Subject: Tender for compact air cylinders, parcel sorting centres

Good morning,

We run the public postal service's sorting centres. Our conveyors have small lifts that raise trays and parcels onto cross belts, and we will tender for their cylinders, about 3,000 a year. We need a compact double-acting pneumatic cylinder with a threaded male rod end, a lock nut and adjustable air cushioning at both ends.

Each cylinder lifts up to 60 kg through 30 mm on our own guides, from a 6 bar line. Light loads move at up to 500 mm/s, heavy ones more slowly. Each end must absorb 2.5 J. Filtered air can range from 0.5 to 10 bar, and we test at 15 bar. Halls range from -5 to 50 °C. Seals should last two million strokes.

The space is 75 x 85 mm in section and 160 mm long, rod end included, with the rod in. Mass may reach 1.2 kg, since one fitter works overhead.

These interfaces are fixed:
- four M6 through-bolts on a 50 mm square, with either end face against the frame
- G1/4 ports, for fittings with 8 mm studs
- M20x1.5 rod thread, 30 mm long. With the rod in, the thread and a spanner grip must clear a 12 mm frame plate on the front face
- our stock of 4 mm round position switches

Only one side can be reached once installed, so air connections and cushion adjustment belong there. An adjuster must not come out under pressure. Our workshops must be able to change rod and piston seals with hand tools.

We score price and upkeep together. We want a sound mid-priced product, not the cheapest.

Kind regards,
Equipment Purchasing

# The design

**1. Bore: 60 kg should take half the push**

The load weighs 60 × 9.81 = 589 N. I keep half the push for friction, acceleration and line losses, so I need 1,178 N at 6 bar.
- A 50 mm bore gives 1,963 mm² × 0.6 MPa = 1,178 N.
- A 40 mm bore gives 754 N, and the load would take 78% of it.
- A 63 mm bore would add 13 mm to a 66 mm wide body, which breaks the 75 mm limit.

The structural cases are 1,963 N of push at 10 bar and 2,945 N on a closed end at the 15 bar test. The customer's guides take side loads.

**2. One extruded body carries bolts, air and switches**

A plain tube clamped between two heads needs tie rods, and these would compete with the mounting bolts for the corners. I use one aluminium 6063-T6 extrusion, 84 mm long, with a lobe round each bolt hole. Counterbores at both ends let either face meet the frame.

A rib on one side carries both ports and both cushion adjusters. Its face lies 40 mm from the axis. The port holes are 13.7 mm deep for 9 mm of full thread, which leaves 1.3 mm to the plain bore. Eight slots along the body take the 4 mm switches, and a ring magnet on the piston is meant to work them.

The pressurised wall behind the side slots is 3.9 mm at its thinnest, so hoop stress at test is about 1.5 × 25.4 / 3.9 = 10 MPa.

**3. Cushions without sleeves**

The usual cushion is a sleeve on the piston that enters a sealed pocket in each cover. A 7.5 mm pocket would leave 3.2 mm of floor in the 10.7 mm thick centre of the rear cover, before its seal is housed. At the front, the rod's bush and seal need that room.

Instead, the piston seals close the air way. Each port opens into the bore through four 1.5 mm holes. Once the leading seal has crossed them, 7.5 mm before the rear stop and 7.8 mm before the front one, trapped air leaves only by a 2 mm outlet and a needle valve. The two seals sit 18 mm apart, so the trailing seal does not reach the holes.

Seals that cross drilled edges wear, so each row ends in a relief 0.35 mm deep. The seals are squeezed 0.3 mm and, as drawn, clear its floor by 0.05 mm. The piston's side play is 0.1 mm, so they may touch on one side; the relief's depth must be settled with the tolerances before release. Ramps of 13° lead them out.

For a level 2.5 J stop at 6 bar, the mean front cushion pressure is (2.5 J / 7.5 mm + 1,178 N) / 1,511 mm² = 1.0 MPa. The seals are rated at 16 bar.

**4. An adjuster that stays in**

Each needle screws into a brass retainer pressed into the rib. The retainer's rim is rolled into a neck under the needle's head, so the needle stops after three turns. Its O-ring stays in its gland throughout.

A lip seal round the retainer holds cushion air back and folds to admit supply air on reversal. A lengthwise drilling, plugged by a pressed ball, joins each valve to its port.

**5. Rod size follows the thread**

With a 20 mm rod, the rod seal's lip would scrape over the M20 thread at assembly. A 24 mm rod lets the seal pass clear of the thread and leaves room for 21 mm spanner flats. The pull area falls to 1,511 mm², which gives 907 N at 6 bar.

With the rod in, full-depth flats begin 14 mm from the front face and the thread begins at 26.5 mm. Both clear the 12 mm plate. The rod is C45 steel, hard chromed. An M12x1.25 stud joins it to the piston, and pull stresses the stud's relief to 1,511 / 82 = 18 MPa at 10 bar.

**6. The bearing nests in the piston**

The collar's hub holds a 10 mm bush. At full stroke it enters a 7.5 mm deep recess in the piston and stops on its floor. The rod bearing thus takes less body length. A skirt on the piston fills room round the hub, so the front cushion builds pressure.

**7. A front end that opens with pliers**

A screwed front cap would need a special spanner and a lock against turning, where a retaining ring needs only pliers. The collar sits between a 30° cone and a retaining ring. The cone also leads the seals into the bore. The 2.35 mm rim outside the ring groove sees 2,945 / ((π × 55 - 15) × 2.35) = 8 MPa of shear at test, allowing for the ring's 15 mm gap.

The rear cover goes in from the front and presses onto a solid ledge. Air pressure pushes it home, at 2,945 / 254 = 12 MPa of bearing stress. The press fit only stops it lifting.

**Making 3,000 a year**

- Body: the volume pays for an extrusion die. It is sawn, drilled and tapped, then bored so that no burr stands in the bore, deburred and hard anodised.
- Collar: die-cast A380 with a drafted pocket, then turned on its working faces and chromated.
- Rear cover and piston: turned from 6061-T6 bar and chromated. Related diameters are cut in one chucking.
- Rod: turned, threaded, milled, ground, chromed and polished to Ra 0.2.
- Retainer: turned from brass C260, cross-drilled and nickel plated. The rim must be ductile enough to roll.
- Needle: turned from 303 stainless steel.
- Nut: cut from C45 hexagon bar, because 32 mm across flats is wider than a standard thin nut.
- Bought: retaining ring, bush, magnet, balls and nitrile seals.

**Assembly**

1. Press a ball into each lengthwise drilling.
2. Fit the gasket to the rear cover, pass the cover down the bore and press it onto its ledge.
3. Build each needle, O-ring and retainer, and roll the rim. Add the outer seals and press the cartridge into the rib.
4. Screw and bond the piston to the rod. Add magnet and seals, grease the bore and slide the piston in.
5. Press the bush into the collar, add its seals and pass it over the rod. Ramps at the flats lift the rod seal's lip.
6. Spring in the retaining ring.
7. Test for leaks and at 15 bar, set the needles from open toward shut, and run on the nut.

For service, vent the cylinder, free it from frame and fitting, then remove the nut, ring and collar. The piston and rod follow.

**Check against the brief**

- 60 kg at 6 bar: met, at half the push.
- Stroke of 30 mm: met, 30.3 mm.
- 500 mm/s: to be tested. Air passes the four port holes at 0.5 × 1,963 / 7.07 = 139 m/s, so they may limit speed. The flow has to be worked out before release; if it falls short, the rows need more hole area.
- 2.5 J at each end: to be tested at 6 bar, where I estimate peaks near 13 bar. Missed at the front end at 10 bar: for a level stop the mean is already (1,963 + 333) / 1,511 = 1.52 MPa, with almost no margin for a peak under 16 bar. Before release, a pressure regulator set to 6 bar must be added ahead of the lift's valve, which turns this into the 6 bar case and adds a part to the price. The model doesn't include this regulator yet. At 6 bar, 2.5 J allows 60 kg at 285 mm/s or 19.5 kg at 500 mm/s.
- Adjustable cushions: met for adjustment, with three turns at each end, but safe setting stays open. Lowering 60 kg needs about two turns open. I estimate that one turn, as both needles are now drawn, makes it rebound and exceed the seals' rating. The rear needle must be drawn at two turns, and either a closing stop or higher-rated seals must make a wrong setting harmless.
- 0.5 bar: to be tested. The pull is 76 N, against an estimated 48 to 61 N to climb a relief's ramp.
- 15 bar: to be tested. The stresses worked out above are low, but some walls are thin: 0.8 mm under the valve pockets, 0.95 mm between port and relief, and 1.1 mm between counterbore and ring groove.
- -5 to 50 °C: nitrile suits it; to be tested.
- Two million strokes: to be tested.
- Size: met, 66 x 73 x 140.5 mm in a space of 75 x 85 x 160 mm, or 73.9 mm deep with an adjuster fully open.
- Mass: met, against 1.2 kg. The program lists 0.93 kg; the pieces add up to about 1.0 kg, of which the rod is 0.36 kg.
- Bolts, ports, rod thread, plate clearance and the switches' fit: met. Whether the magnet works the switches through the wall is to be tested.
- One-sided access: met.
- Captive adjusters: to be tested. The rolled rim holds the needle: at 15 bar, 1.5 × 19.6 mm² = 29 N shears its 0.4 mm lip at 29 / 6.3 = 5 MPa. But the retainer's press fit must hold 1.5 × 56.7 mm² = 85 N at 15 bar and needs a push-out test.
- Seal changes: met for rod and piston seals. The cushion cartridges are pressed in and are not hand-tool repairs.
- Price: not costed.

design.py (build123d, millimetres) builds the pieces and their assembly, and ends with product, the parts list, where each made piece names the folder of its shop programs. Its other words: bodies: what moves as one, the first standing still; joins: how the copies of a body hold; joints: a tree, each at 0 in the pose drawn; flexible: thin and springy; stops: copies that meet at the end of a range; order: each copy with the way it comes from, and how far; show: about six seconds of the product at work; set: formed after fitting; comes_out: pulls right out; yearly: how many are made in a year; spec: the ratings, loads, sizes and flows of such a product; drives: what moves each axis; tools: tool points with their payload; tolerances: datums, sizes and fits that matter, by piece.

FILE: design.py
"""Compact double-acting air cylinder with adjustable air cushions: 50 bore, 30 stroke, male rod end."""
import math

from build123d import *


# ---- Ratings
BORE = 50
STROKE = 30
OVERTRAVEL = 0.3  # keeps the stroke within +1/0 at the scatter of its stops
TRAVEL = STROKE + OVERTRAVEL
CUSHION = 7.5  # braking length at each end, once the seal has crossed the main opening
RATED_BAR, MOST_BAR, PROOF_BAR = 6, 10, 15
PUSH_PER_BAR = math.pi / 4 * BORE**2 / 10  # newtons
PAYLOAD_KG = 60  # half the rated push, guided from outside
TOP_SPEED = 500  # mm/s
CUSHION_JOULES = 2.5

# ---- Body: an extrusion that stands on its rear face, with the rib toward -y
LENGTH = 84
HOLE_PITCH = 50
BOLT_HOLE = 6.6  # ISO 273 clearance for M6
CBORE_D, CBORE_DEPTH = 13.5, 10.5  # alike at both ends
LOBE_R = 8
PANEL = 30.5  # side and back panels, from the axis
SHOULDER = 32  # ledges beside the rib, from the axis
RIB_W, RIB_FACE, RIB_R = 20.5, 40, 0.8
SENSOR_D, SENSOR_NECK = 4.3, 3.2
SENSOR_MOUTH, SENSOR_ACROSS, SENSOR_SUNK = 4.8, 14.7, 2.8  # the flared mouth, and the slot's centre: aside, and under its face
PROFILE_R = 0.4
EDGE = 0.3  # broken edges and small lead-ins
SEAT_D = 52
SEAT_Z, SEAT_ANGLE = 75.5, 30  # a cone below it stops the collar, and leads all seals into the bore
SEAT_SLOPE = 2 * math.tan(math.radians(SEAT_ANGLE))
CLIP_Z, CLIP_GROOVE_D, CLIP_GROOVE_W = 79.5, 55, 2.15  # DIN 472 groove; its rim is half the standard's, and bears six times the proof load
REAR_SEAT_D, LEDGE_Z = 45, 6.5  # the bore ends on a solid ledge, which carries the rear cover
LEAD_W, LEAD_L = 0.4, 1.1  # 20 degree lead-in

# ---- Air ways: alike at both ends, about the middle of the piston's travel; depths count from the rib's face
MIDDLE = 38.5
PORT_OFFSET, VALVE_OFFSET = 11.5, 28.5
PORT_D, PORT_PITCH, PORT_DRILL, PORT_MOUTH = 13.157, 1.337, 11.8, 14.6  # ISO 228 G1/4
PORT_THREAD, PORT_DEPTH = 9, 13.7  # full thread, for pneumatic fittings with studs up to that length
PORT_TAPPED = PORT_THREAD + 2 * PORT_PITCH  # with the lead of a bottoming tap
MAIN_D, MAIN_HOLES, MAIN_PITCH, MAIN_OFFSET = 1.5, 4, 2.3, 14  # main opening: a row of holes, each narrower than a seal's crown
RELIEF_DEPTH, RELIEF_FLAT, RELIEF_RAMP = 0.35, 2, 1.5  # the row ends in a ramped relief, deeper than the seals' squeeze
RELIEF_W = RELIEF_FLAT + 2 * RELIEF_RAMP
OUTLET_D = 2  # cushion outlet from valve pocket to bore
POCKET_D = 8.5
POCKET_STEP = 7.6  # the retainer's shoulder
GALLERY_D, GALLERY_END = 7.6, 11.3  # takes the bypass's mouths, and lets the check seal pass clear of them
CHAMBER_D, CHAMBER_DEPTH = 7, 14.2  # the check seal's lip lies on this unbroken wall
BYPASS_D = 2.5  # lengthwise drilling from valve pocket to port
BYPASS_Y = -30
BALL_D, BALL_SEAT_D, BALL_SEAT_DEPTH = 3, 2.95, 2.4  # a pressed ball plugs each bypass

# ---- Piston, from its rear face
PISTON_D, PISTON_L = 49.8, 25
PISTON_Z = MIDDLE - (STROKE + PISTON_L) / 2  # retracted
SKIRT_D, SKIRT_L = 48, 3  # fills the dead room round the collar's hub, so that the front cushion builds pressure
SEAL_SPAN = 2 * (MAIN_OFFSET + RELIEF_W / 2 + CUSHION) - STROKE
SEAL_ROOT_D, SEAL_GROOVE_W = 43, 3
SEAL_W, SEAL_FREE_D = 2.6, 50.6
MAGNET_ID, MAGNET_OD, MAGNET_W, MAGNET_GROOVE_W = 41, 49, 4.8, 5
MAGNET_SPLIT = 0.5
RECESS_D, PISTON_FLOOR = 36, 20.5  # room for the collar's hub, and its floor
PILOT_D, PILOT_L, PILOT_PLAY = 14, 2.5, 0.04
STUD_D, STUD_PITCH, STUD_L, STUD_CHAMFER = 12, 1.25, 20, 1  # M12x1.25
STUD_RELIEF_D, STUD_RELIEF_W, STUD_RELIEF_R = 10.2, 2.5, 0.75

# ---- Rod, from the shoulder that bears on the piston
ROD_D, ROD_PLAY = 24, 0.07  # as ground: f7 in the bush once it is chromed
ROD_Z = PISTON_Z + PISTON_FLOOR
ROD_OUT = 56.5  # tip to body, retracted
ROD_L = LENGTH + ROD_OUT - ROD_Z
END_D, END_PITCH, END_THREAD, END_L = 20, 1.5, 30, 33  # ISO 261 M20x1.5
END_CHAMFER, TAPER_L = 1.2, 4.5
FLATS, FLATS_FROM_TIP = 21, 42.5  # ISO 272 spanner size
FLATS_RAMP = 30  # degrees: the flats run out on a slope, which lifts the rod seal's lip at assembly
CENTRE_DEPTH = 2.5  # 60 degree centre hole in the stud
NUT_FLATS, NUT_T, NUT_Z, NUT_CORNER_R = 32, 10, 114.5, 1  # wider than a standard thin nut, so it is cut from hexagon bar
NUT_CORNERS, NUT_FACE_D = NUT_FLATS / math.cos(math.radians(30)), NUT_FLATS - 2 * EDGE
NUT_BEVEL = (NUT_CORNERS - NUT_FACE_D) / 2 * math.tan(math.radians(30))
ROD_TURN, NUT_TURN = 27, 28

# ---- Collar, from the end of its hub, which stops the piston
COLLAR_Z = ROD_Z + TRAVEL
SEAT_PLAY = 0.1  # the anodising takes a quarter of it
FLANGE_Z, FACE_Z = SEAT_Z - SEAT_PLAY / SEAT_SLOPE - COLLAR_Z, CLIP_Z - COLLAR_Z
CONE_Z = FLANGE_Z - (SEAT_D - BORE) / SEAT_SLOPE
SPIGOT_Z = 8.5  # the spigot enters the bore, so that its gasket passes clear of the ring groove
BOSS_D, BOSS_H, BOSS_EDGE_R, BOSS_ROOT_R = 31, 3.7, 0.5, 1.5
COLLAR_L = FACE_Z + BOSS_H
THROAT_D, THROAT_CHAMFER = 24.5, 0.7
HUB_D = 33.5
RIM_ID, WEB_T, DRAFT, CAST_R = 43, 4.5, 3, 1  # cored pocket between hub and rim
BUSH_OD, BUSH_L, BUSH_Z = 27, 10, 0.3  # ISO 3547 section, sold oversize for an H7 seat
ROD_GROOVE_D, ROD_GROOVE_W, ROD_GROOVE_Z = 30, 4, 11.7
ROD_SEAL_H = 3.5
CORD, GLAND_DEPTH, GLAND_W = 1.5, 1.2, 2.1  # static O-ring gland with 20% squeeze
COLLAR_GLAND_Z = SPIGOT_Z + 1

# ---- Retaining ring
CLIP_T, CLIP_BACK, CLIP_LUG, CLIP_HOLE, CLIP_GAP, CLIP_TURN = 2, 4.7, 6.7, 2.5, 15, 190

# ---- Rear cover, from the body's rear face
COVER_SUNK = 0.3  # stays clear of the mounting face
COVER_GLAND_Z, COVER_BAND_Z, COVER_PRESS = 1.1, 3.5, 0.06  # the pressed band only keeps it from lifting; air and piston push it onto the ledge
COVER_D, COVER_TOP = 49.8, 8.6  # its flange, which goes in through the bore
STOP_D = 22

# ---- Check seal retainer; depths from the rib's face
RETAINER_TOP, RETAINER_END = 3, 13.8  # a sleeve round the needle's head presses on the top
RIM_D, RIM_H = 5.8, 0.7  # a thin rim on the gland, and the length of it that is rolled in
LIP_D, LIP_END, LIP_T = 4.3, 2.5, 0.4  # as rolled into the needle's neck: the opening stop
RETAINER_PRESS, RETAINER_BAND = 0.035, 5.4  # interference, and where the pressed band ends
RETAINER_LAND_D, RETAINER_NECK_D = 8.4, 5.8
SMALL_CORD, SMALL_GLAND_W = 1, 1.4
GASKET_ROOT_D, GASKET_AT = 6.9, 5.6
BACKING_D, BACKING_AT = 6.6, 11.2  # backs the check seal's heel to within 0.2 of the wall
CHECK_ROOT_D, CHECK_AT, CHECK_GROOVE_W = 4.5, 11.8, 1.6
CHECK_H, CHECK_FREE_D = 1.5, 7.3
GLAND_D, GLAND_END, GLAND_LEAD = 5, 5.9, 0.2
NEEDLE_THREAD_D, NEEDLE_PITCH, TAPPED_END = 4, 0.5, 10.5  # M4x0.5, with the tap's lead
ORIFICE_D, ORIFICE_AT = 1.5, 11.3
CROSS_D, CROSS_AT = 1, 10.6

# ---- Cushion needle; depths from the rib's face, as set
NEEDLE_OPEN, NEEDLE_TURNS = 1, 3  # turns from its seat: as set, and at the opening stop
HEAD_D, HEAD_TOP, HEAD_END = 7.5, 0.1, 1.3
SLOT_W, SLOT_DEPTH = 1.2, 0.7
NECK_D, STEM_D = 4, 4.9
NECK_END = LIP_END + (NEEDLE_TURNS - NEEDLE_OPEN) * NEEDLE_PITCH  # the shoulder that meets the retainer's lip
STEM_END, NEEDLE_ROOT_D = NECK_END + 0.5, 3.3  # the gasket's groove is also the thread's relief
NEEDLE_THREAD_END = TAPPED_END - (2.5 + NEEDLE_OPEN) * NEEDLE_PITCH  # when shut, it is still clear of the tap's lead
CONE_ANGLE, NEEDLE_TIP = 12, 12.4  # half angle of the metering cone
FRONT_SLOT_TURN, REAR_SLOT_TURN = 14, -59

TUBE_GASKET, COVER_GASKET, CHECK_GASKET, NEEDLE_GASKET = 47.5, 42.5, 6.8, 3.2  # O-ring bores

ENDS = (1, -1)  # front, rear
ON_FLOOR = (Align.CENTER, Align.CENTER, Align.MIN)
HANGING = (Align.CENTER, Align.CENTER, Align.MAX)


def half_section(*points):
    """The half section of a round piece, through (diameter, z) points."""
    with BuildSketch(Plane.XZ) as section:
        with BuildLine():
            Polyline([(d / 2, z) for d, z in points], close=True)
        make_face()
    return section.sketch


def band(d0, d1, z, width):
    """The section of a square groove."""
    return half_section((d0, z), (d1, z), (d1, z + width), (d0, z + width))


def circles(part, d, z):
    """The round edges of that diameter at that height."""
    return part.edges().filter_by(GeomType.CIRCLE).filter_by(lambda e: abs(2 * e.radius - d) + abs(e.arc_center.Z - z) < 0.01)


def bore_line():
    """(diameter, z) from the front mouth inward: collar seat, cone, bore with its two reliefs, ledge and cover seat."""
    line = [(SEAT_D, LENGTH - EDGE), (SEAT_D, SEAT_Z), (BORE, SEAT_Z - (SEAT_D - BORE) / SEAT_SLOPE)]
    for end in ENDS:
        z, root = MIDDLE + end * MAIN_OFFSET, BORE + 2 * RELIEF_DEPTH
        line += [(BORE, z + RELIEF_W / 2), (root, z + RELIEF_FLAT / 2), (root, z - RELIEF_FLAT / 2), (BORE, z - RELIEF_W / 2)]
    return line + [(BORE, LEDGE_Z), (REAR_SEAT_D + 2 * LEAD_W, LEDGE_Z), (REAR_SEAT_D, LEDGE_Z - LEAD_L), (REAR_SEAT_D, EDGE)]


def on_rib(z):
    """The rib's face at that height, with its z pointing out."""
    return Plane(origin=(0, -RIB_FACE, z), x_dir=(1, 0, 0), z_dir=(0, -1, 0))


def end_face(end):
    """The front (1) or rear (-1) face, with its z pointing out."""
    return Plane(origin=(0, 0, LENGTH if end > 0 else 0), x_dir=(end, 0, 0), z_dir=(0, 0, end))


def bypass_depth(end):
    """From the end face, through the valve pocket, to just inside the port."""
    port = MIDDLE + end * (PORT_OFFSET + PORT_DRILL / 2 - EDGE)
    return LENGTH - port if end > 0 else port


def cone_d(depth):
    """The needle's cone, which fills the orifice when the needle is screwed home."""
    return ORIFICE_D + 2 * (ORIFICE_AT - NEEDLE_OPEN * NEEDLE_PITCH - depth) * math.tan(math.radians(CONE_ANGLE))


def body_profile():
    """The extruded section, without its bore."""
    mouth = [(0, SENSOR_NECK / 2), (SENSOR_SUNK - (SENSOR_MOUTH - SENSOR_NECK) / 2, SENSOR_NECK / 2), (SENSOR_SUNK, SENSOR_MOUTH / 2)]
    with BuildSketch() as profile:
        Rectangle(2 * PANEL, 2 * PANEL)
        Rectangle(HOLE_PITCH, SHOULDER, align=(Align.CENTER, Align.MAX))
        Rectangle(RIB_W, RIB_FACE, align=(Align.CENTER, Align.MAX))
        with GridLocations(HOLE_PITCH, HOLE_PITCH, 2, 2):
            Circle(LOBE_R)
        for turn, face in ((0, PANEL), (90, PANEL), (180, PANEL), (270, SHOULDER)):
            with Locations(*[Rot(0, 0, turn) * Pos(face - SENSOR_SUNK, side * SENSOR_ACROSS) for side in (1, -1)]):
                Circle(SENSOR_D / 2, mode=Mode.SUBTRACT)
                Polygon(*[(x, -y) for x, y in mouth], *mouth[::-1], align=None, mode=Mode.SUBTRACT)
        fillet(profile.vertices().filter_by(lambda v: v.Y > 1 - RIB_FACE), PROFILE_R)
        fillet(profile.vertices().group_by(Axis.Y)[0], RIB_R)
        with GridLocations(HOLE_PITCH, HOLE_PITCH, 2, 2):
            Circle(BOLT_HOLE / 2, mode=Mode.SUBTRACT)
    return profile.sketch


def make_body():
    with BuildPart() as body:
        extrude(body_profile(), LENGTH)
        revolve(half_section((0, LENGTH), (SEAT_D + 2 * EDGE, LENGTH), *bore_line(), (REAR_SEAT_D + 2 * EDGE, 0), (0, 0)), Axis.Z, mode=Mode.SUBTRACT)
        revolve(band(BORE, CLIP_GROOVE_D, CLIP_Z, CLIP_GROOVE_W), Axis.Z, mode=Mode.SUBTRACT)
        for end in ENDS:
            with Locations(end_face(end)):
                with GridLocations(HOLE_PITCH, HOLE_PITCH, 2, 2):  # counterbores for the mounting bolts
                    CounterSinkHole(CBORE_D / 2, CBORE_D / 2 + EDGE, CBORE_DEPTH, 90)
                with Locations((0, BYPASS_Y)):  # bypass and the seat of its plug
                    Cylinder(BYPASS_D / 2, bypass_depth(end), align=HANGING, mode=Mode.SUBTRACT)
                    CounterSinkHole(BALL_SEAT_D / 2, BALL_SEAT_D / 2 + EDGE / 2, BALL_SEAT_DEPTH, 90)
            with Locations(on_rib(MIDDLE + end * PORT_OFFSET)):  # G1/4 port
                CounterSinkHole(PORT_D / 2, PORT_MOUTH / 2, PORT_TAPPED, 90)
                Cylinder(PORT_DRILL / 2, PORT_DEPTH, align=HANGING, mode=Mode.SUBTRACT)
            with Locations(on_rib(MIDDLE + end * MAIN_OFFSET)):  # main opening
                with GridLocations(MAIN_PITCH, 0, MAIN_HOLES, 1):
                    Cylinder(MAIN_D / 2, RIB_FACE / 2, align=HANGING, mode=Mode.SUBTRACT)
            with Locations(on_rib(MIDDLE + end * VALVE_OFFSET)):  # valve pocket and cushion outlet
                CounterSinkHole(POCKET_D / 2, POCKET_D / 2 + EDGE, POCKET_STEP, 90)
                Cylinder(GALLERY_D / 2, GALLERY_END, align=HANGING, mode=Mode.SUBTRACT)
                with Locations((0, 0, -GALLERY_END)):
                    CounterSinkHole(CHAMBER_D / 2, GALLERY_D / 2, CHAMBER_DEPTH - GALLERY_END, 90)
                Cylinder(OUTLET_D / 2, RIB_FACE / 2, align=HANGING, mode=Mode.SUBTRACT)
    return body.part


def make_rear_cover():
    spigot, tight = REAR_SEAT_D - SEAT_PLAY, REAR_SEAT_D + COVER_PRESS
    with BuildPart() as cover:
        revolve(half_section(
            (0, COVER_SUNK), (spigot - 2 * EDGE, COVER_SUNK), (spigot, COVER_SUNK + EDGE), (spigot, COVER_BAND_Z - EDGE), (tight, COVER_BAND_Z),
            (tight, LEDGE_Z), (COVER_D - 2 * EDGE, LEDGE_Z), (COVER_D, LEDGE_Z + EDGE), (COVER_D, COVER_TOP - EDGE),
            (COVER_D - 2 * EDGE, COVER_TOP), (STOP_D, COVER_TOP), (STOP_D, PISTON_Z - EDGE), (STOP_D - 2 * EDGE, PISTON_Z), (0, PISTON_Z)), Axis.Z)
        revolve(band(REAR_SEAT_D - 2 * GLAND_DEPTH, BORE, COVER_GLAND_Z, GLAND_W), Axis.Z, mode=Mode.SUBTRACT)
    return cover.part


def collar_pocket():
    """The section of all that the die leaves free round the hub, up to the web."""
    floor, slope = FACE_Z - WEB_T, 2 * math.tan(math.radians(DRAFT))
    with BuildSketch(Plane.XZ) as pocket:
        with BuildLine():
            Polyline((HUB_D / 2 - slope, -2), ((HUB_D + slope * floor) / 2, floor), ((RIM_ID - slope * (floor - SPIGOT_Z)) / 2, floor),
                     ((RIM_ID + slope * (SPIGOT_Z + 2)) / 2, -2), close=True)
        make_face()
        fillet(pocket.vertices().group_by(Axis.Y)[-1], CAST_R)
    return pocket.sketch


def make_collar():
    flange, spigot = SEAT_D - SEAT_PLAY, BORE - SEAT_PLAY
    with BuildPart() as collar:
        revolve(half_section(
            (BUSH_OD + 2 * EDGE, 0), (RIM_ID, 0), (RIM_ID, SPIGOT_Z), (spigot - 2 * EDGE, SPIGOT_Z), (spigot, SPIGOT_Z + EDGE), (spigot, CONE_Z),
            (flange, FLANGE_Z), (flange, FACE_Z - EDGE), (flange - 2 * EDGE, FACE_Z), (BOSS_D, FACE_Z), (BOSS_D, COLLAR_L),
            (THROAT_D + 2 * THROAT_CHAMFER, COLLAR_L), (THROAT_D, COLLAR_L - THROAT_CHAMFER), (THROAT_D, BUSH_Z + BUSH_L),
            (BUSH_OD, BUSH_Z + BUSH_L), (BUSH_OD, LEAD_L)), Axis.Z)
        fillet(circles(collar, BOSS_D, FACE_Z), BOSS_ROOT_R)
        fillet(circles(collar, BOSS_D, COLLAR_L), BOSS_EDGE_R)
        revolve(collar_pocket(), Axis.Z, mode=Mode.SUBTRACT)
        revolve(band(BORE - 2 * GLAND_DEPTH, BORE, COLLAR_GLAND_Z, GLAND_W), Axis.Z, mode=Mode.SUBTRACT)
        revolve(band(ROD_D, ROD_GROOVE_D, ROD_GROOVE_Z, ROD_GROOVE_W), Axis.Z, mode=Mode.SUBTRACT)
    return collar.part


def make_piston():
    floor, top, lead = PISTON_FLOOR, PISTON_L + SKIRT_L, 2 * EDGE
    with BuildPart() as piston:
        revolve(half_section(
            (STUD_D + 2 * EDGE, 0), (PISTON_D - 2 * lead, 0), (PISTON_D, lead), (PISTON_D, PISTON_L - lead),
            (SKIRT_D, PISTON_L - lead + (PISTON_D - SKIRT_D) / 2), (SKIRT_D, top - EDGE), (SKIRT_D - 2 * EDGE, top),
            (RECESS_D + 2 * EDGE, top), (RECESS_D, top - EDGE), (RECESS_D, floor), (PILOT_D + 2 * lead, floor),
            (PILOT_D, floor - lead), (PILOT_D, floor - PILOT_L - lead), (STUD_D, floor - PILOT_L - lead), (STUD_D, EDGE)), Axis.Z)
        for end in ENDS:
            revolve(band(SEAL_ROOT_D, BORE, (PISTON_L + end * SEAL_SPAN - SEAL_GROOVE_W) / 2, SEAL_GROOVE_W), Axis.Z, mode=Mode.SUBTRACT)
        revolve(band(MAGNET_ID, BORE, (PISTON_L - MAGNET_GROOVE_W) / 2, MAGNET_GROOVE_W), Axis.Z, mode=Mode.SUBTRACT)
    return piston.part


def make_rod():
    shank, pilot = ROD_D - ROD_PLAY, PILOT_D - PILOT_PLAY
    with BuildPart() as rod:
        revolve(half_section(
            (0, CENTRE_DEPTH - STUD_L), (2 * CENTRE_DEPTH * math.tan(math.radians(30)), -STUD_L),
            (STUD_D - 2 * STUD_CHAMFER, -STUD_L), (STUD_D, STUD_CHAMFER - STUD_L), (STUD_D, -PILOT_L),
            (pilot - 2 * EDGE, -PILOT_L), (pilot, EDGE - PILOT_L), (pilot, 0), (shank - 2 * EDGE, 0), (shank, EDGE),
            (shank, ROD_L - END_L - TAPER_L), (END_D, ROD_L - END_L), (END_D, ROD_L - END_CHAMFER),
            (END_D - 2 * END_CHAMFER, ROD_L), (0, ROD_L)), Axis.Z)
        revolve(band(STUD_RELIEF_D, STUD_D, -PILOT_L - STUD_RELIEF_W, STUD_RELIEF_W), Axis.Z, mode=Mode.SUBTRACT)
        fillet(circles(rod, STUD_RELIEF_D, -PILOT_L) + circles(rod, STUD_RELIEF_D, -PILOT_L - STUD_RELIEF_W), STUD_RELIEF_R)
        foot = ROD_L - FLATS_FROM_TIP
        run_out = foot - (ROD_D - FLATS) / 2 / math.tan(math.radians(FLATS_RAMP))
        for side in (1, -1):  # spanner flats
            extrude(half_section((side * FLATS, ROD_L), (side * FLATS, foot), (side * ROD_D, run_out), (side * ROD_D, ROD_L)),
                    ROD_D / 2, both=True, mode=Mode.SUBTRACT)
    return rod.part


def make_retainer(rolled=True):
    """Its origin lies in the rib's face."""
    tight, small = POCKET_D + RETAINER_PRESS, EDGE / 2
    if rolled:
        rim = [(GLAND_D, -LIP_END), (LIP_D, -LIP_END), (LIP_D, LIP_T - LIP_END), (RIM_D, LIP_T - LIP_END)]
    else:
        top = RIM_H - LIP_END
        rim = [(GLAND_D, top - GLAND_LEAD / math.tan(math.radians(30))), (GLAND_D + 2 * GLAND_LEAD, top), (RIM_D, top)]
    with BuildPart() as retainer:
        revolve(half_section(
            *rim, (RIM_D, -RETAINER_TOP), (tight - 2 * small, -RETAINER_TOP), (tight, -RETAINER_TOP - small),
            (tight, EDGE - RETAINER_BAND), (RETAINER_LAND_D, -RETAINER_BAND), (RETAINER_LAND_D, -POCKET_STEP),
            (RETAINER_NECK_D, -POCKET_STEP), (RETAINER_NECK_D, -BACKING_AT), (BACKING_D, -BACKING_AT), (BACKING_D, -CHECK_AT),
            (RETAINER_NECK_D, -CHECK_AT), (RETAINER_NECK_D, -RETAINER_END), (ORIFICE_D, -RETAINER_END), (ORIFICE_D, -ORIFICE_AT),
            (NEEDLE_THREAD_D - NEEDLE_PITCH, -ORIFICE_AT), (NEEDLE_THREAD_D - NEEDLE_PITCH, -TAPPED_END), (NEEDLE_THREAD_D, -TAPPED_END),
            (NEEDLE_THREAD_D, -GLAND_END), (GLAND_D, -GLAND_END)), Axis.Z)
        if rolled:
            fillet(circles(retainer, RIM_D, LIP_T - LIP_END), LIP_T)
        revolve(band(GASKET_ROOT_D, POCKET_D, -GASKET_AT, -SMALL_GLAND_W), Axis.Z, mode=Mode.SUBTRACT)
        revolve(band(CHECK_ROOT_D, POCKET_D, -CHECK_AT, -CHECK_GROOVE_W), Axis.Z, mode=Mode.SUBTRACT)
        with Locations((0, 0, -CROSS_AT)):  # cross hole from the needle's chamber to the bypass
            Cylinder(CROSS_D / 2, POCKET_D, rotation=(90, 0, 0), mode=Mode.SUBTRACT)
    return retainer.part


def make_needle():
    """Its origin lies in the rib's face."""
    small = EDGE / 2
    with BuildPart() as needle:
        revolve(half_section(
            (0, -HEAD_TOP), (HEAD_D - 2 * small, -HEAD_TOP), (HEAD_D, -HEAD_TOP - small), (HEAD_D, -HEAD_END), (NECK_D, -HEAD_END),
            (NECK_D, -NECK_END), (STEM_D, -NECK_END), (STEM_D, -STEM_END), (NEEDLE_THREAD_D, -STEM_END),
            (NEEDLE_THREAD_D, EDGE - NEEDLE_THREAD_END), (NEEDLE_THREAD_D - 2 * EDGE, -NEEDLE_THREAD_END),
            (cone_d(NEEDLE_THREAD_END), -NEEDLE_THREAD_END), (cone_d(NEEDLE_TIP), -NEEDLE_TIP), (0, -NEEDLE_TIP)), Axis.Z)
        revolve(band(NEEDLE_ROOT_D, HEAD_D, -STEM_END, -SMALL_GLAND_W), Axis.Z, mode=Mode.SUBTRACT)
        with Locations((0, 0, -HEAD_TOP)):  # screwdriver slot
            Box(POCKET_D, SLOT_W, SLOT_DEPTH, align=HANGING, mode=Mode.SUBTRACT)
    return needle.part


def make_rod_nut():
    with BuildPart() as nut:
        with BuildSketch() as bar:
            RegularPolygon(NUT_CORNERS / 2, 6)
            fillet(bar.vertices(), NUT_CORNER_R)
        extrude(amount=NUT_T)
        revolve(half_section(
            (END_D + END_PITCH, 0), (NUT_FACE_D, 0), (NUT_CORNERS, NUT_BEVEL), (NUT_CORNERS, NUT_T - NUT_BEVEL), (NUT_FACE_D, NUT_T),
            (END_D + END_PITCH, NUT_T), (END_D, NUT_T - END_PITCH / 2), (END_D, END_PITCH / 2)), Axis.Z, mode=Mode.INTERSECT)
    return nut.part


# ---- Bought pieces; seals are drawn at their free size

def make_retaining_ring():
    outer = CLIP_GROOVE_D / 2
    reach, across = outer - CLIP_LUG + CLIP_HOLE, CLIP_GAP / 2 + CLIP_HOLE  # a plier hole, from the axis and from the gap's middle
    turn = math.asin(across / reach)
    with BuildPart() as ring:
        with BuildSketch() as flat:
            Circle(outer + CLIP_BACK)
            with Locations((0, -0.2 * CLIP_BACK)):  # off centre: the ring thins toward its lugs
                Circle(outer - 0.8 * CLIP_BACK, mode=Mode.SUBTRACT)
            with Locations(*[Rot(0, 0, side * math.degrees(turn)) * Pos(0, -outer) for side in (1, -1)]):
                Rectangle(3 * CLIP_HOLE, 2 * CLIP_LUG)
            Circle(outer, mode=Mode.INTERSECT)
            Rectangle(CLIP_GAP, 2 * outer, align=(Align.CENTER, Align.MAX), mode=Mode.SUBTRACT)
            fillet(flat.vertices(), 2 * EDGE)
            with Locations(*[(side * across, -reach * math.cos(turn)) for side in (1, -1)]):
                Circle(CLIP_HOLE / 2, mode=Mode.SUBTRACT)
        extrude(amount=CLIP_T)
    return ring.part


def make_bush():
    # as pressed in, with its butt joint shut
    with BuildPart() as bush:
        Cylinder(BUSH_OD / 2, BUSH_L, align=ON_FLOOR)
        Cylinder(ROD_D / 2, BUSH_L, align=ON_FLOOR, mode=Mode.SUBTRACT)
        chamfer(bush.edges().filter_by(GeomType.CIRCLE), EDGE)
    return bush.part


def make_magnet():
    with BuildPart() as magnet:
        Cylinder(MAGNET_OD / 2, MAGNET_W)
        Cylinder(MAGNET_ID / 2, MAGNET_W, mode=Mode.SUBTRACT)
        with Locations((0, MAGNET_OD / 2)):  # split, to spring into its groove
            Box(MAGNET_SPLIT, MAGNET_OD, MAGNET_W, mode=Mode.SUBTRACT)
    return magnet.part


def make_piston_seal():
    """A wide foot and a narrow round crown, which seals both ways and rides over the air holes."""
    root, crown, half = SEAL_ROOT_D / 2, SEAL_FREE_D / 2, SEAL_W / 2
    with BuildPart() as seal:
        with BuildSketch(Plane.XZ):
            with BuildLine():
                Polyline((crown - 0.9, -0.9), (root + 1.3, -0.9), (root + 0.9, -half), (root, -half),
                         (root, half), (root + 0.9, half), (root + 1.3, 0.9), (crown - 0.9, 0.9))
                ThreePointArc((crown - 0.9, 0.9), (crown, 0), (crown - 0.9, -0.9))
            make_face()
        revolve(axis=Axis.Z)
    return seal.part


def make_rod_seal():
    """A U-cup with its heel on z = 0 and its lips toward the pressure."""
    inner, outer, middle, h = ROD_D, ROD_GROOVE_D, (ROD_D + ROD_GROOVE_D) / 2, ROD_SEAL_H
    with BuildPart() as seal:
        revolve(half_section(
            (inner + 0.3, 0), (outer, 0), (outer, -h / 2), (outer + 0.3, 0.5 - h), (outer - 0.6, -h), (middle + 1.2, -h), (middle, -h / 2),
            (middle - 1.2, -h), (inner + 0.4, -h), (inner - 0.7, 0.6 - h), (inner + 0.3, -h / 2)), Axis.Z)
    return seal.part


def make_check_seal():
    """A U-cup whose outer lip points to the bore: cushion air spreads it, supply air folds it."""
    root, h = CHECK_ROOT_D, CHECK_H
    with BuildPart() as seal:
        revolve(half_section(
            (root, 0), (BACKING_D - 0.2, 0), (BACKING_D - 0.2, -0.4), (CHECK_FREE_D, 0.3 - h), (CHECK_FREE_D - 0.6, -h), (root + 1, -h / 2),
            (root + 0.7, -h), (root, -h)), Axis.Z)
    return seal.part


def make_o_ring(bore, cord):
    with BuildPart() as ring:
        Torus((bore + cord) / 2, cord / 2)
    return ring.part


def make_ball():
    with BuildPart() as ball:
        Sphere(BALL_D / 2)
    return ball.part


BALL_SUNK = BALL_SEAT_DEPTH - math.sqrt(BALL_D**2 - BYPASS_D**2) / 2  # its centre, when it sits on the bypass
VALVES = [on_rib(MIDDLE + end * VALVE_OFFSET).location for end in ENDS]

if __name__ == "__main__":
    ball, piston_seal, retainer, needle, check_seal = make_ball(), make_piston_seal(), make_retainer(), make_needle(), make_check_seal()
    check_gasket, needle_gasket = make_o_ring(CHECK_GASKET, SMALL_CORD), make_o_ring(NEEDLE_GASKET, SMALL_CORD)
    assembly = Compound(children=[
        Location((0, 0, 0)) * make_body(),  # Body-1
        *[end_face(end).location * Location((0, BYPASS_Y, -BALL_SUNK)) * ball for end in ENDS],  # Plug ball
        Location((0, 0, 0)) * make_rear_cover(),  # Rear cover-1
        Location((0, 0, COVER_GLAND_Z + GLAND_W / 2)) * make_o_ring(COVER_GASKET, CORD),  # Cover gasket-1
        Location((0, 0, COLLAR_Z)) * make_collar(),  # Collar-1
        Location((0, 0, COLLAR_Z + BUSH_Z)) * make_bush(),  # Bush-1
        Location((0, 0, COLLAR_Z + ROD_GROOVE_Z + ROD_GROOVE_W)) * make_rod_seal(),  # Rod seal-1
        Location((0, 0, COLLAR_Z + COLLAR_GLAND_Z + GLAND_W / 2)) * make_o_ring(TUBE_GASKET, CORD),  # Tube gasket-1
        Location((0, 0, CLIP_Z), (0, 0, CLIP_TURN)) * make_retaining_ring(),  # Retaining ring-1
        Location((0, 0, PISTON_Z)) * make_piston(),  # Piston-1
        *[Location((0, 0, PISTON_Z + (PISTON_L + end * SEAL_SPAN) / 2)) * piston_seal for end in ENDS],  # Piston seal
        Location((0, 0, PISTON_Z + PISTON_L / 2)) * make_magnet(),  # Magnet-1
        Location((0, 0, ROD_Z), (0, 0, ROD_TURN)) * make_rod(),  # Rod-1
        Location((0, 0, NUT_Z), (0, 0, NUT_TURN)) * make_rod_nut(),  # Rod nut-1
        *[valve * retainer for valve in VALVES],  # Check seal retainer
        *[valve * Location((0, 0, -CHECK_AT)) * check_seal for valve in VALVES],  # Check seal
        *[valve * Location((0, 0, -GASKET_AT - SMALL_GLAND_W / 2)) * check_gasket for valve in VALVES],  # Check gasket
        *[valve * Rot(0, 0, turn) * needle for valve, turn in zip(VALVES, (FRONT_SLOT_TURN, REAR_SLOT_TURN))],  # Cushion needle
        *[valve * Location((0, 0, -STEM_END - SMALL_GLAND_W / 2)) * needle_gasket for valve in VALVES],  # Needle gasket
    ])


def thread(male, d, pitch, z0, z1):
    return {"male": male, "d": d, "pitch": pitch, "from": [0, 0, z0], "to": [0, 0, z1]}


def rubber(name):
    return {"bought": name, "material": "rubber NBR", "finish": "black rubber"}


def valve_steps(n):
    """The cartridge is built aside: the retainer's rim is rolled in once the needle is in it."""
    return [
        {"group": f"cushion valve {n}", "steps": [
            {"put": [f"Cushion needle-{n}"]},
            {"put": [f"Needle gasket-{n}"], "from": [0, 1, 0], "travel": 12},
            {"put": [f"Check seal retainer-{n}"], "from": [0, 1, 0], "travel": 14},
            {"put": [f"Check gasket-{n}"], "from": [0, 1, 0], "travel": 12},
            {"put": [f"Check seal-{n}"], "from": [0, 1, 0], "travel": 6}]},
        {"put": [f"@cushion valve {n}"], "from": [0, -1, 0], "travel": 20}]


NEEDLE_RANGE = [-360 * NEEDLE_OPEN, 360 * (NEEDLE_TURNS - NEEDLE_OPEN)]


def needle_joint(name, n, end):
    """It is captive between its seat and the retainer's lip, and its gasket stays in the gland all the way."""
    return {"name": name, "type": "screw", "on": "body", "moves": name, "at": [0, -RIB_FACE, MIDDLE + end * VALVE_OFFSET],
            "axis": [0, -1, 0], "pitch": NEEDLE_PITCH, "range": NEEDLE_RANGE,
            "holds_by": [f"Needle gasket-{n}", f"Check seal retainer-{n}"]}


def air_ways(needle, end):
    """Between a port and its chamber: the main opening in mid-stroke; at the stroke's end, exhaust passes only the needle."""
    port = [0, 2 - RIB_FACE, MIDDLE + end * PORT_OFFSET]
    chamber = [0, 4 - BORE / 2, MIDDLE + end * VALVE_OFFSET]
    home, away = (TRAVEL, 0) if end > 0 else (0, TRAVEL)
    way = {"of": "air", "bar": MOST_BAR, "in": port, "out": chamber}
    return [{**way, "open": {"stroke": away}, "bore": MAIN_D * math.sqrt(MAIN_HOLES)},
            {**way, "open": {"stroke": home, needle: NEEDLE_RANGE[1]}, "shut": {"stroke": home, needle: NEEDLE_RANGE[0]}}]


# Supply: air at 0.5 to 10 bar from the machine's 5/2 valve. The rear port extends the rod, the front port retracts it.
# There are no electrics: the magnet works 4 mm switches that the user slides into the grooves and locks with their own screws.
product = {
    "name": f"Compact air cylinder, {BORE} x {STROKE}, with air cushions for {CUSHION_JOULES} J",
    "yearly": 3000,
    "pieces": {
        "Body": {"folder": "body", "material": "aluminium 6063-T6", "finish": "anodised aluminium"},
        "Rear cover": {"folder": "rear_cover", "material": "aluminium 6061-T6", "finish": "aluminium"},
        "Collar": {"folder": "collar", "material": "aluminium A380", "finish": "aluminium"},
        "Piston": {"folder": "piston", "material": "aluminium 6061-T6", "finish": "aluminium",
                   "threads": [thread(False, STUD_D, STUD_PITCH, 0, PISTON_FLOOR - PILOT_L - 2 * EDGE)]},
        "Rod": {"folder": "rod", "material": "steel C45", "finish": "chrome",
                "threads": [thread(True, STUD_D, STUD_PITCH, -STUD_L, -PILOT_L - STUD_RELIEF_W),
                            thread(True, END_D, END_PITCH, ROD_L - END_THREAD, ROD_L)]},
        "Check seal retainer": {"folder": "retainer", "material": "brass C260", "finish": "nickel", "set": True,
                                "threads": [thread(False, NEEDLE_THREAD_D, NEEDLE_PITCH, -GLAND_END, -TAPPED_END)]},
        "Cushion needle": {"folder": "needle", "material": "stainless steel 303", "finish": "stainless steel",
                           "threads": [thread(True, NEEDLE_THREAD_D, NEEDLE_PITCH, -STEM_END - SMALL_GLAND_W, -NEEDLE_THREAD_END)]},
        "Rod nut": {"folder": "rod_nut", "material": "steel C45", "finish": "nickel",
                    "threads": [thread(False, END_D, END_PITCH, 0, NUT_T)]},
        "Retaining ring": {"bought": "bore circlip 52 x 2, wide gap, groove 55 x 2.15, phosphated", "material": "spring steel",
                           "finish": "blackened spring steel", "flexible": True},
        "Bush": {"bought": "wrapped composite bush 24 x 27 x 10", "material": "mild steel strip with sintered bronze and PTFE lining",
                 "finish": "tin-plated steel", "grams": 9},
        "Magnet": {"bought": "split ring magnet 49 x 41 x 4.8, rubber-bonded ferrite, magnetised along", "material": "rubber NBR with ferrite",
                   "finish": "dark brown rubber", "grams": 10},
        "Plug ball": {"bought": "BALL 3"},
        "Piston seal": rubber(f"pneumatic piston seal 50 x 43 x 2.6, {SEAL_FREE_D} free, double-acting, NBR 70, 16 bar"),
        "Rod seal": rubber("pneumatic rod seal 24 x 30 x 3.5, NBR u-cup, 16 bar"),
        "Check seal": rubber("pneumatic lip seal 4.5 x 7 x 1.5, NBR u-cup, 16 bar"),
        "Tube gasket": rubber(f"ORING {TUBE_GASKET}x{CORD}"),
        "Cover gasket": rubber(f"ORING {COVER_GASKET}x{CORD}"),
        "Check gasket": rubber(f"ORING {CHECK_GASKET}x{SMALL_CORD}"),
        "Needle gasket": rubber(f"ORING {NEEDLE_GASKET}x{SMALL_CORD}"),
    },
    "bodies": {
        "body": ["Body-1"],
        "piston rings": ["Piston seal-1", "Piston seal-2", "Magnet-1"],
        "rod": ["Rod-1", "Piston-1"],
        "nut": ["Rod nut-1"],
        "front needle": ["Cushion needle-1", "Needle gasket-1"],
        "rear needle": ["Cushion needle-2", "Needle gasket-2"],
    },
    "joins": [
        ["Rear cover-1", "Body-1", "press"],  # pressed home from the front, with the body standing on its rear face
        ["Bush-1", "Collar-1", "press"],
        ["Rod-1", "Piston-1", "glue"],  # anaerobic compound locks the thread and seals it between the two chambers
        *[[f"Plug ball-{n}", "Body-1", "press"] for n in (1, 2)],  # the hard ball beds into the aluminium and seals by itself
        *[[f"Check seal retainer-{n}", "Body-1", "press"] for n in (1, 2)],
    ],
    "joints": [
        {"name": "Stroke", "type": "slide", "on": "body", "moves": "piston rings", "at": [0, 0, LENGTH], "axis": [0, 0, 1], "range": [0, TRAVEL]},
        {"name": "spin", "type": "hinge", "on": "piston rings", "moves": "rod", "at": [0, 0, PISTON_Z + PISTON_L / 2], "axis": [0, 0, 1]},
        # the nut runs from the thread's run-out to off the tip, and is locked against the user's load
        {"name": "nut", "type": "screw", "on": "rod", "moves": "nut", "at": [0, 0, NUT_Z], "axis": [0, 0, 1], "pitch": END_PITCH,
         "range": [360 * (LENGTH + ROD_OUT - END_THREAD - NUT_Z) / END_PITCH, 360 * (LENGTH + ROD_OUT - NUT_Z) / END_PITCH], "comes_out": True},
        needle_joint("front needle", 1, 1),
        needle_joint("rear needle", 2, -1),
    ],
    "stops": [
        {"joint": "stroke", "at": 0, "between": ["Piston-1", "Rear cover-1"]},
        {"joint": "stroke", "at": TRAVEL, "between": ["Piston-1", "Collar-1"]},
        *[{"joint": name, "at": at, "between": [f"Cushion needle-{n}", f"Check seal retainer-{n}"]}
          for n, name in ((1, "front needle"), (2, "rear needle")) for at in NEEDLE_RANGE],
    ],
    "drives": [{"joint": "stroke", "by": ["Body-1", "Piston seal-2"], "rated": round(RATED_BAR * PUSH_PER_BAR),
                "peak": round(MOST_BAR * PUSH_PER_BAR), "speed": TOP_SPEED, "brake": False}],
    "tools": [{"on": "Rod-1", "at": [0, 0, LENGTH + ROD_OUT], "payload_kg": PAYLOAD_KG}],
    "order": [
        {"put": ["Body-1"]},
        {"put": ["Plug ball-1"], "from": [0, 0, 1], "travel": 6},
        {"put": ["Plug ball-2"], "from": [0, 0, -1], "travel": 6},
        {"group": "rear cover", "steps": [
            {"put": ["Rear cover-1"]},
            {"put": ["Cover gasket-1"], "from": [0, 0, -1], "travel": 6}]},
        {"put": ["@rear cover"], "from": [0, 0, 1], "travel": 90},
        *valve_steps(1),
        *valve_steps(2),
        {"group": "piston", "steps": [
            {"put": ["Piston-1"]},
            {"put": ["Rod-1"], "from": [0, 0, 1], "travel": 34},
            {"put": ["Piston seal-1"], "from": [0, 0, -1], "travel": 30},
            {"put": ["Magnet-1"], "from": [0, 0, -1], "travel": 20},
            {"put": ["Piston seal-2"], "from": [0, 0, -1], "travel": 10}]},
        {"put": ["@piston"], "from": [0, 0, 1], "travel": 80},
        {"group": "collar", "steps": [
            {"put": ["Collar-1"]},
            {"put": ["Bush-1"], "from": [0, 0, -1], "travel": 15},
            {"put": ["Rod seal-1"], "from": [0, 0, 1], "travel": 15},
            {"put": ["Tube gasket-1"], "from": [0, 0, -1], "travel": 20}]},
        {"put": ["@collar"], "from": [0, 0, 1], "travel": 85},
        {"put": ["Retaining ring-1"], "from": [0, 0, 1], "travel": 65},
        {"put": ["Rod nut-1"], "from": [0, 0, 1], "travel": 30},
    ],
    "show": [
        {"move": {"stroke": STROKE - CUSHION}, "seconds": 0.6},
        {"move": {"stroke": TRAVEL}, "seconds": 0.6},
        {"move": {"stroke": CUSHION}, "seconds": 0.6},
        {"move": {"stroke": 0}, "seconds": 0.6},
        {"move": {"front needle": -120, "rear needle": -120, "spin": 60}, "seconds": 0.8},
        {"move": {"stroke": STROKE - CUSHION}, "seconds": 0.5},
        {"move": {"stroke": TRAVEL}, "seconds": 0.9},
        {"move": {"stroke": CUSHION}, "seconds": 0.5},
        {"move": {"stroke": 0}, "seconds": 0.9},
    ],
    # The pressed seats are held closer than plain turning, and the rod's shank is polished for its seal once it is chromed.
    "tolerances": {
        "Check seal retainer": {"features": [{"at": [(POCKET_D + RETAINER_PRESS) / 2, 0, -(RETAINER_TOP + RETAINER_BAND) / 2], "size": "js7"}]},
        "Rear cover": {"features": [{"at": [(REAR_SEAT_D + COVER_PRESS) / 2, 0, (COVER_BAND_Z + LEDGE_Z) / 2], "size": "h7"}]},
        "Collar": {"features": [{"at": [BUSH_OD / 2, 0, BUSH_Z + BUSH_L / 2], "size": "H7"}]},
        "Rod": {"features": [{"at": [(ROD_D - ROD_PLAY) / 2, 0, ROD_L / 2], "size": "h6", "ra": 0.2}]},
    },
    "spec": {
        "grams": 930,
        "size": [HOLE_PITCH + 2 * LOBE_R, HOLE_PITCH / 2 + LOBE_R + RIB_FACE, LENGTH + ROD_OUT],
        "mates": [["Body-1", "G1/4"], ["Body-1", f"holes {HOLE_PITCH}"], ["Rod-1", "M20x1.5"]],
        "loads": [{"in": "Body-1", "bar": PROOF_BAR}, {"on": "Rod-1", "newtons": round(MOST_BAR * PUSH_PER_BAR), "way": [0, 0, -1], "at": [0, 0, LENGTH + ROD_OUT]}],
        "work": [{"drive": "stroke", "by": "fluid", "out": "stroke", "travel": STROKE, "newtons": round(PAYLOAD_KG * 9.81),
                  "rated": round(RATED_BAR * PUSH_PER_BAR)}],
        "flows": [*air_ways("front needle", 1), *air_ways("rear needle", -1)],
    },
}
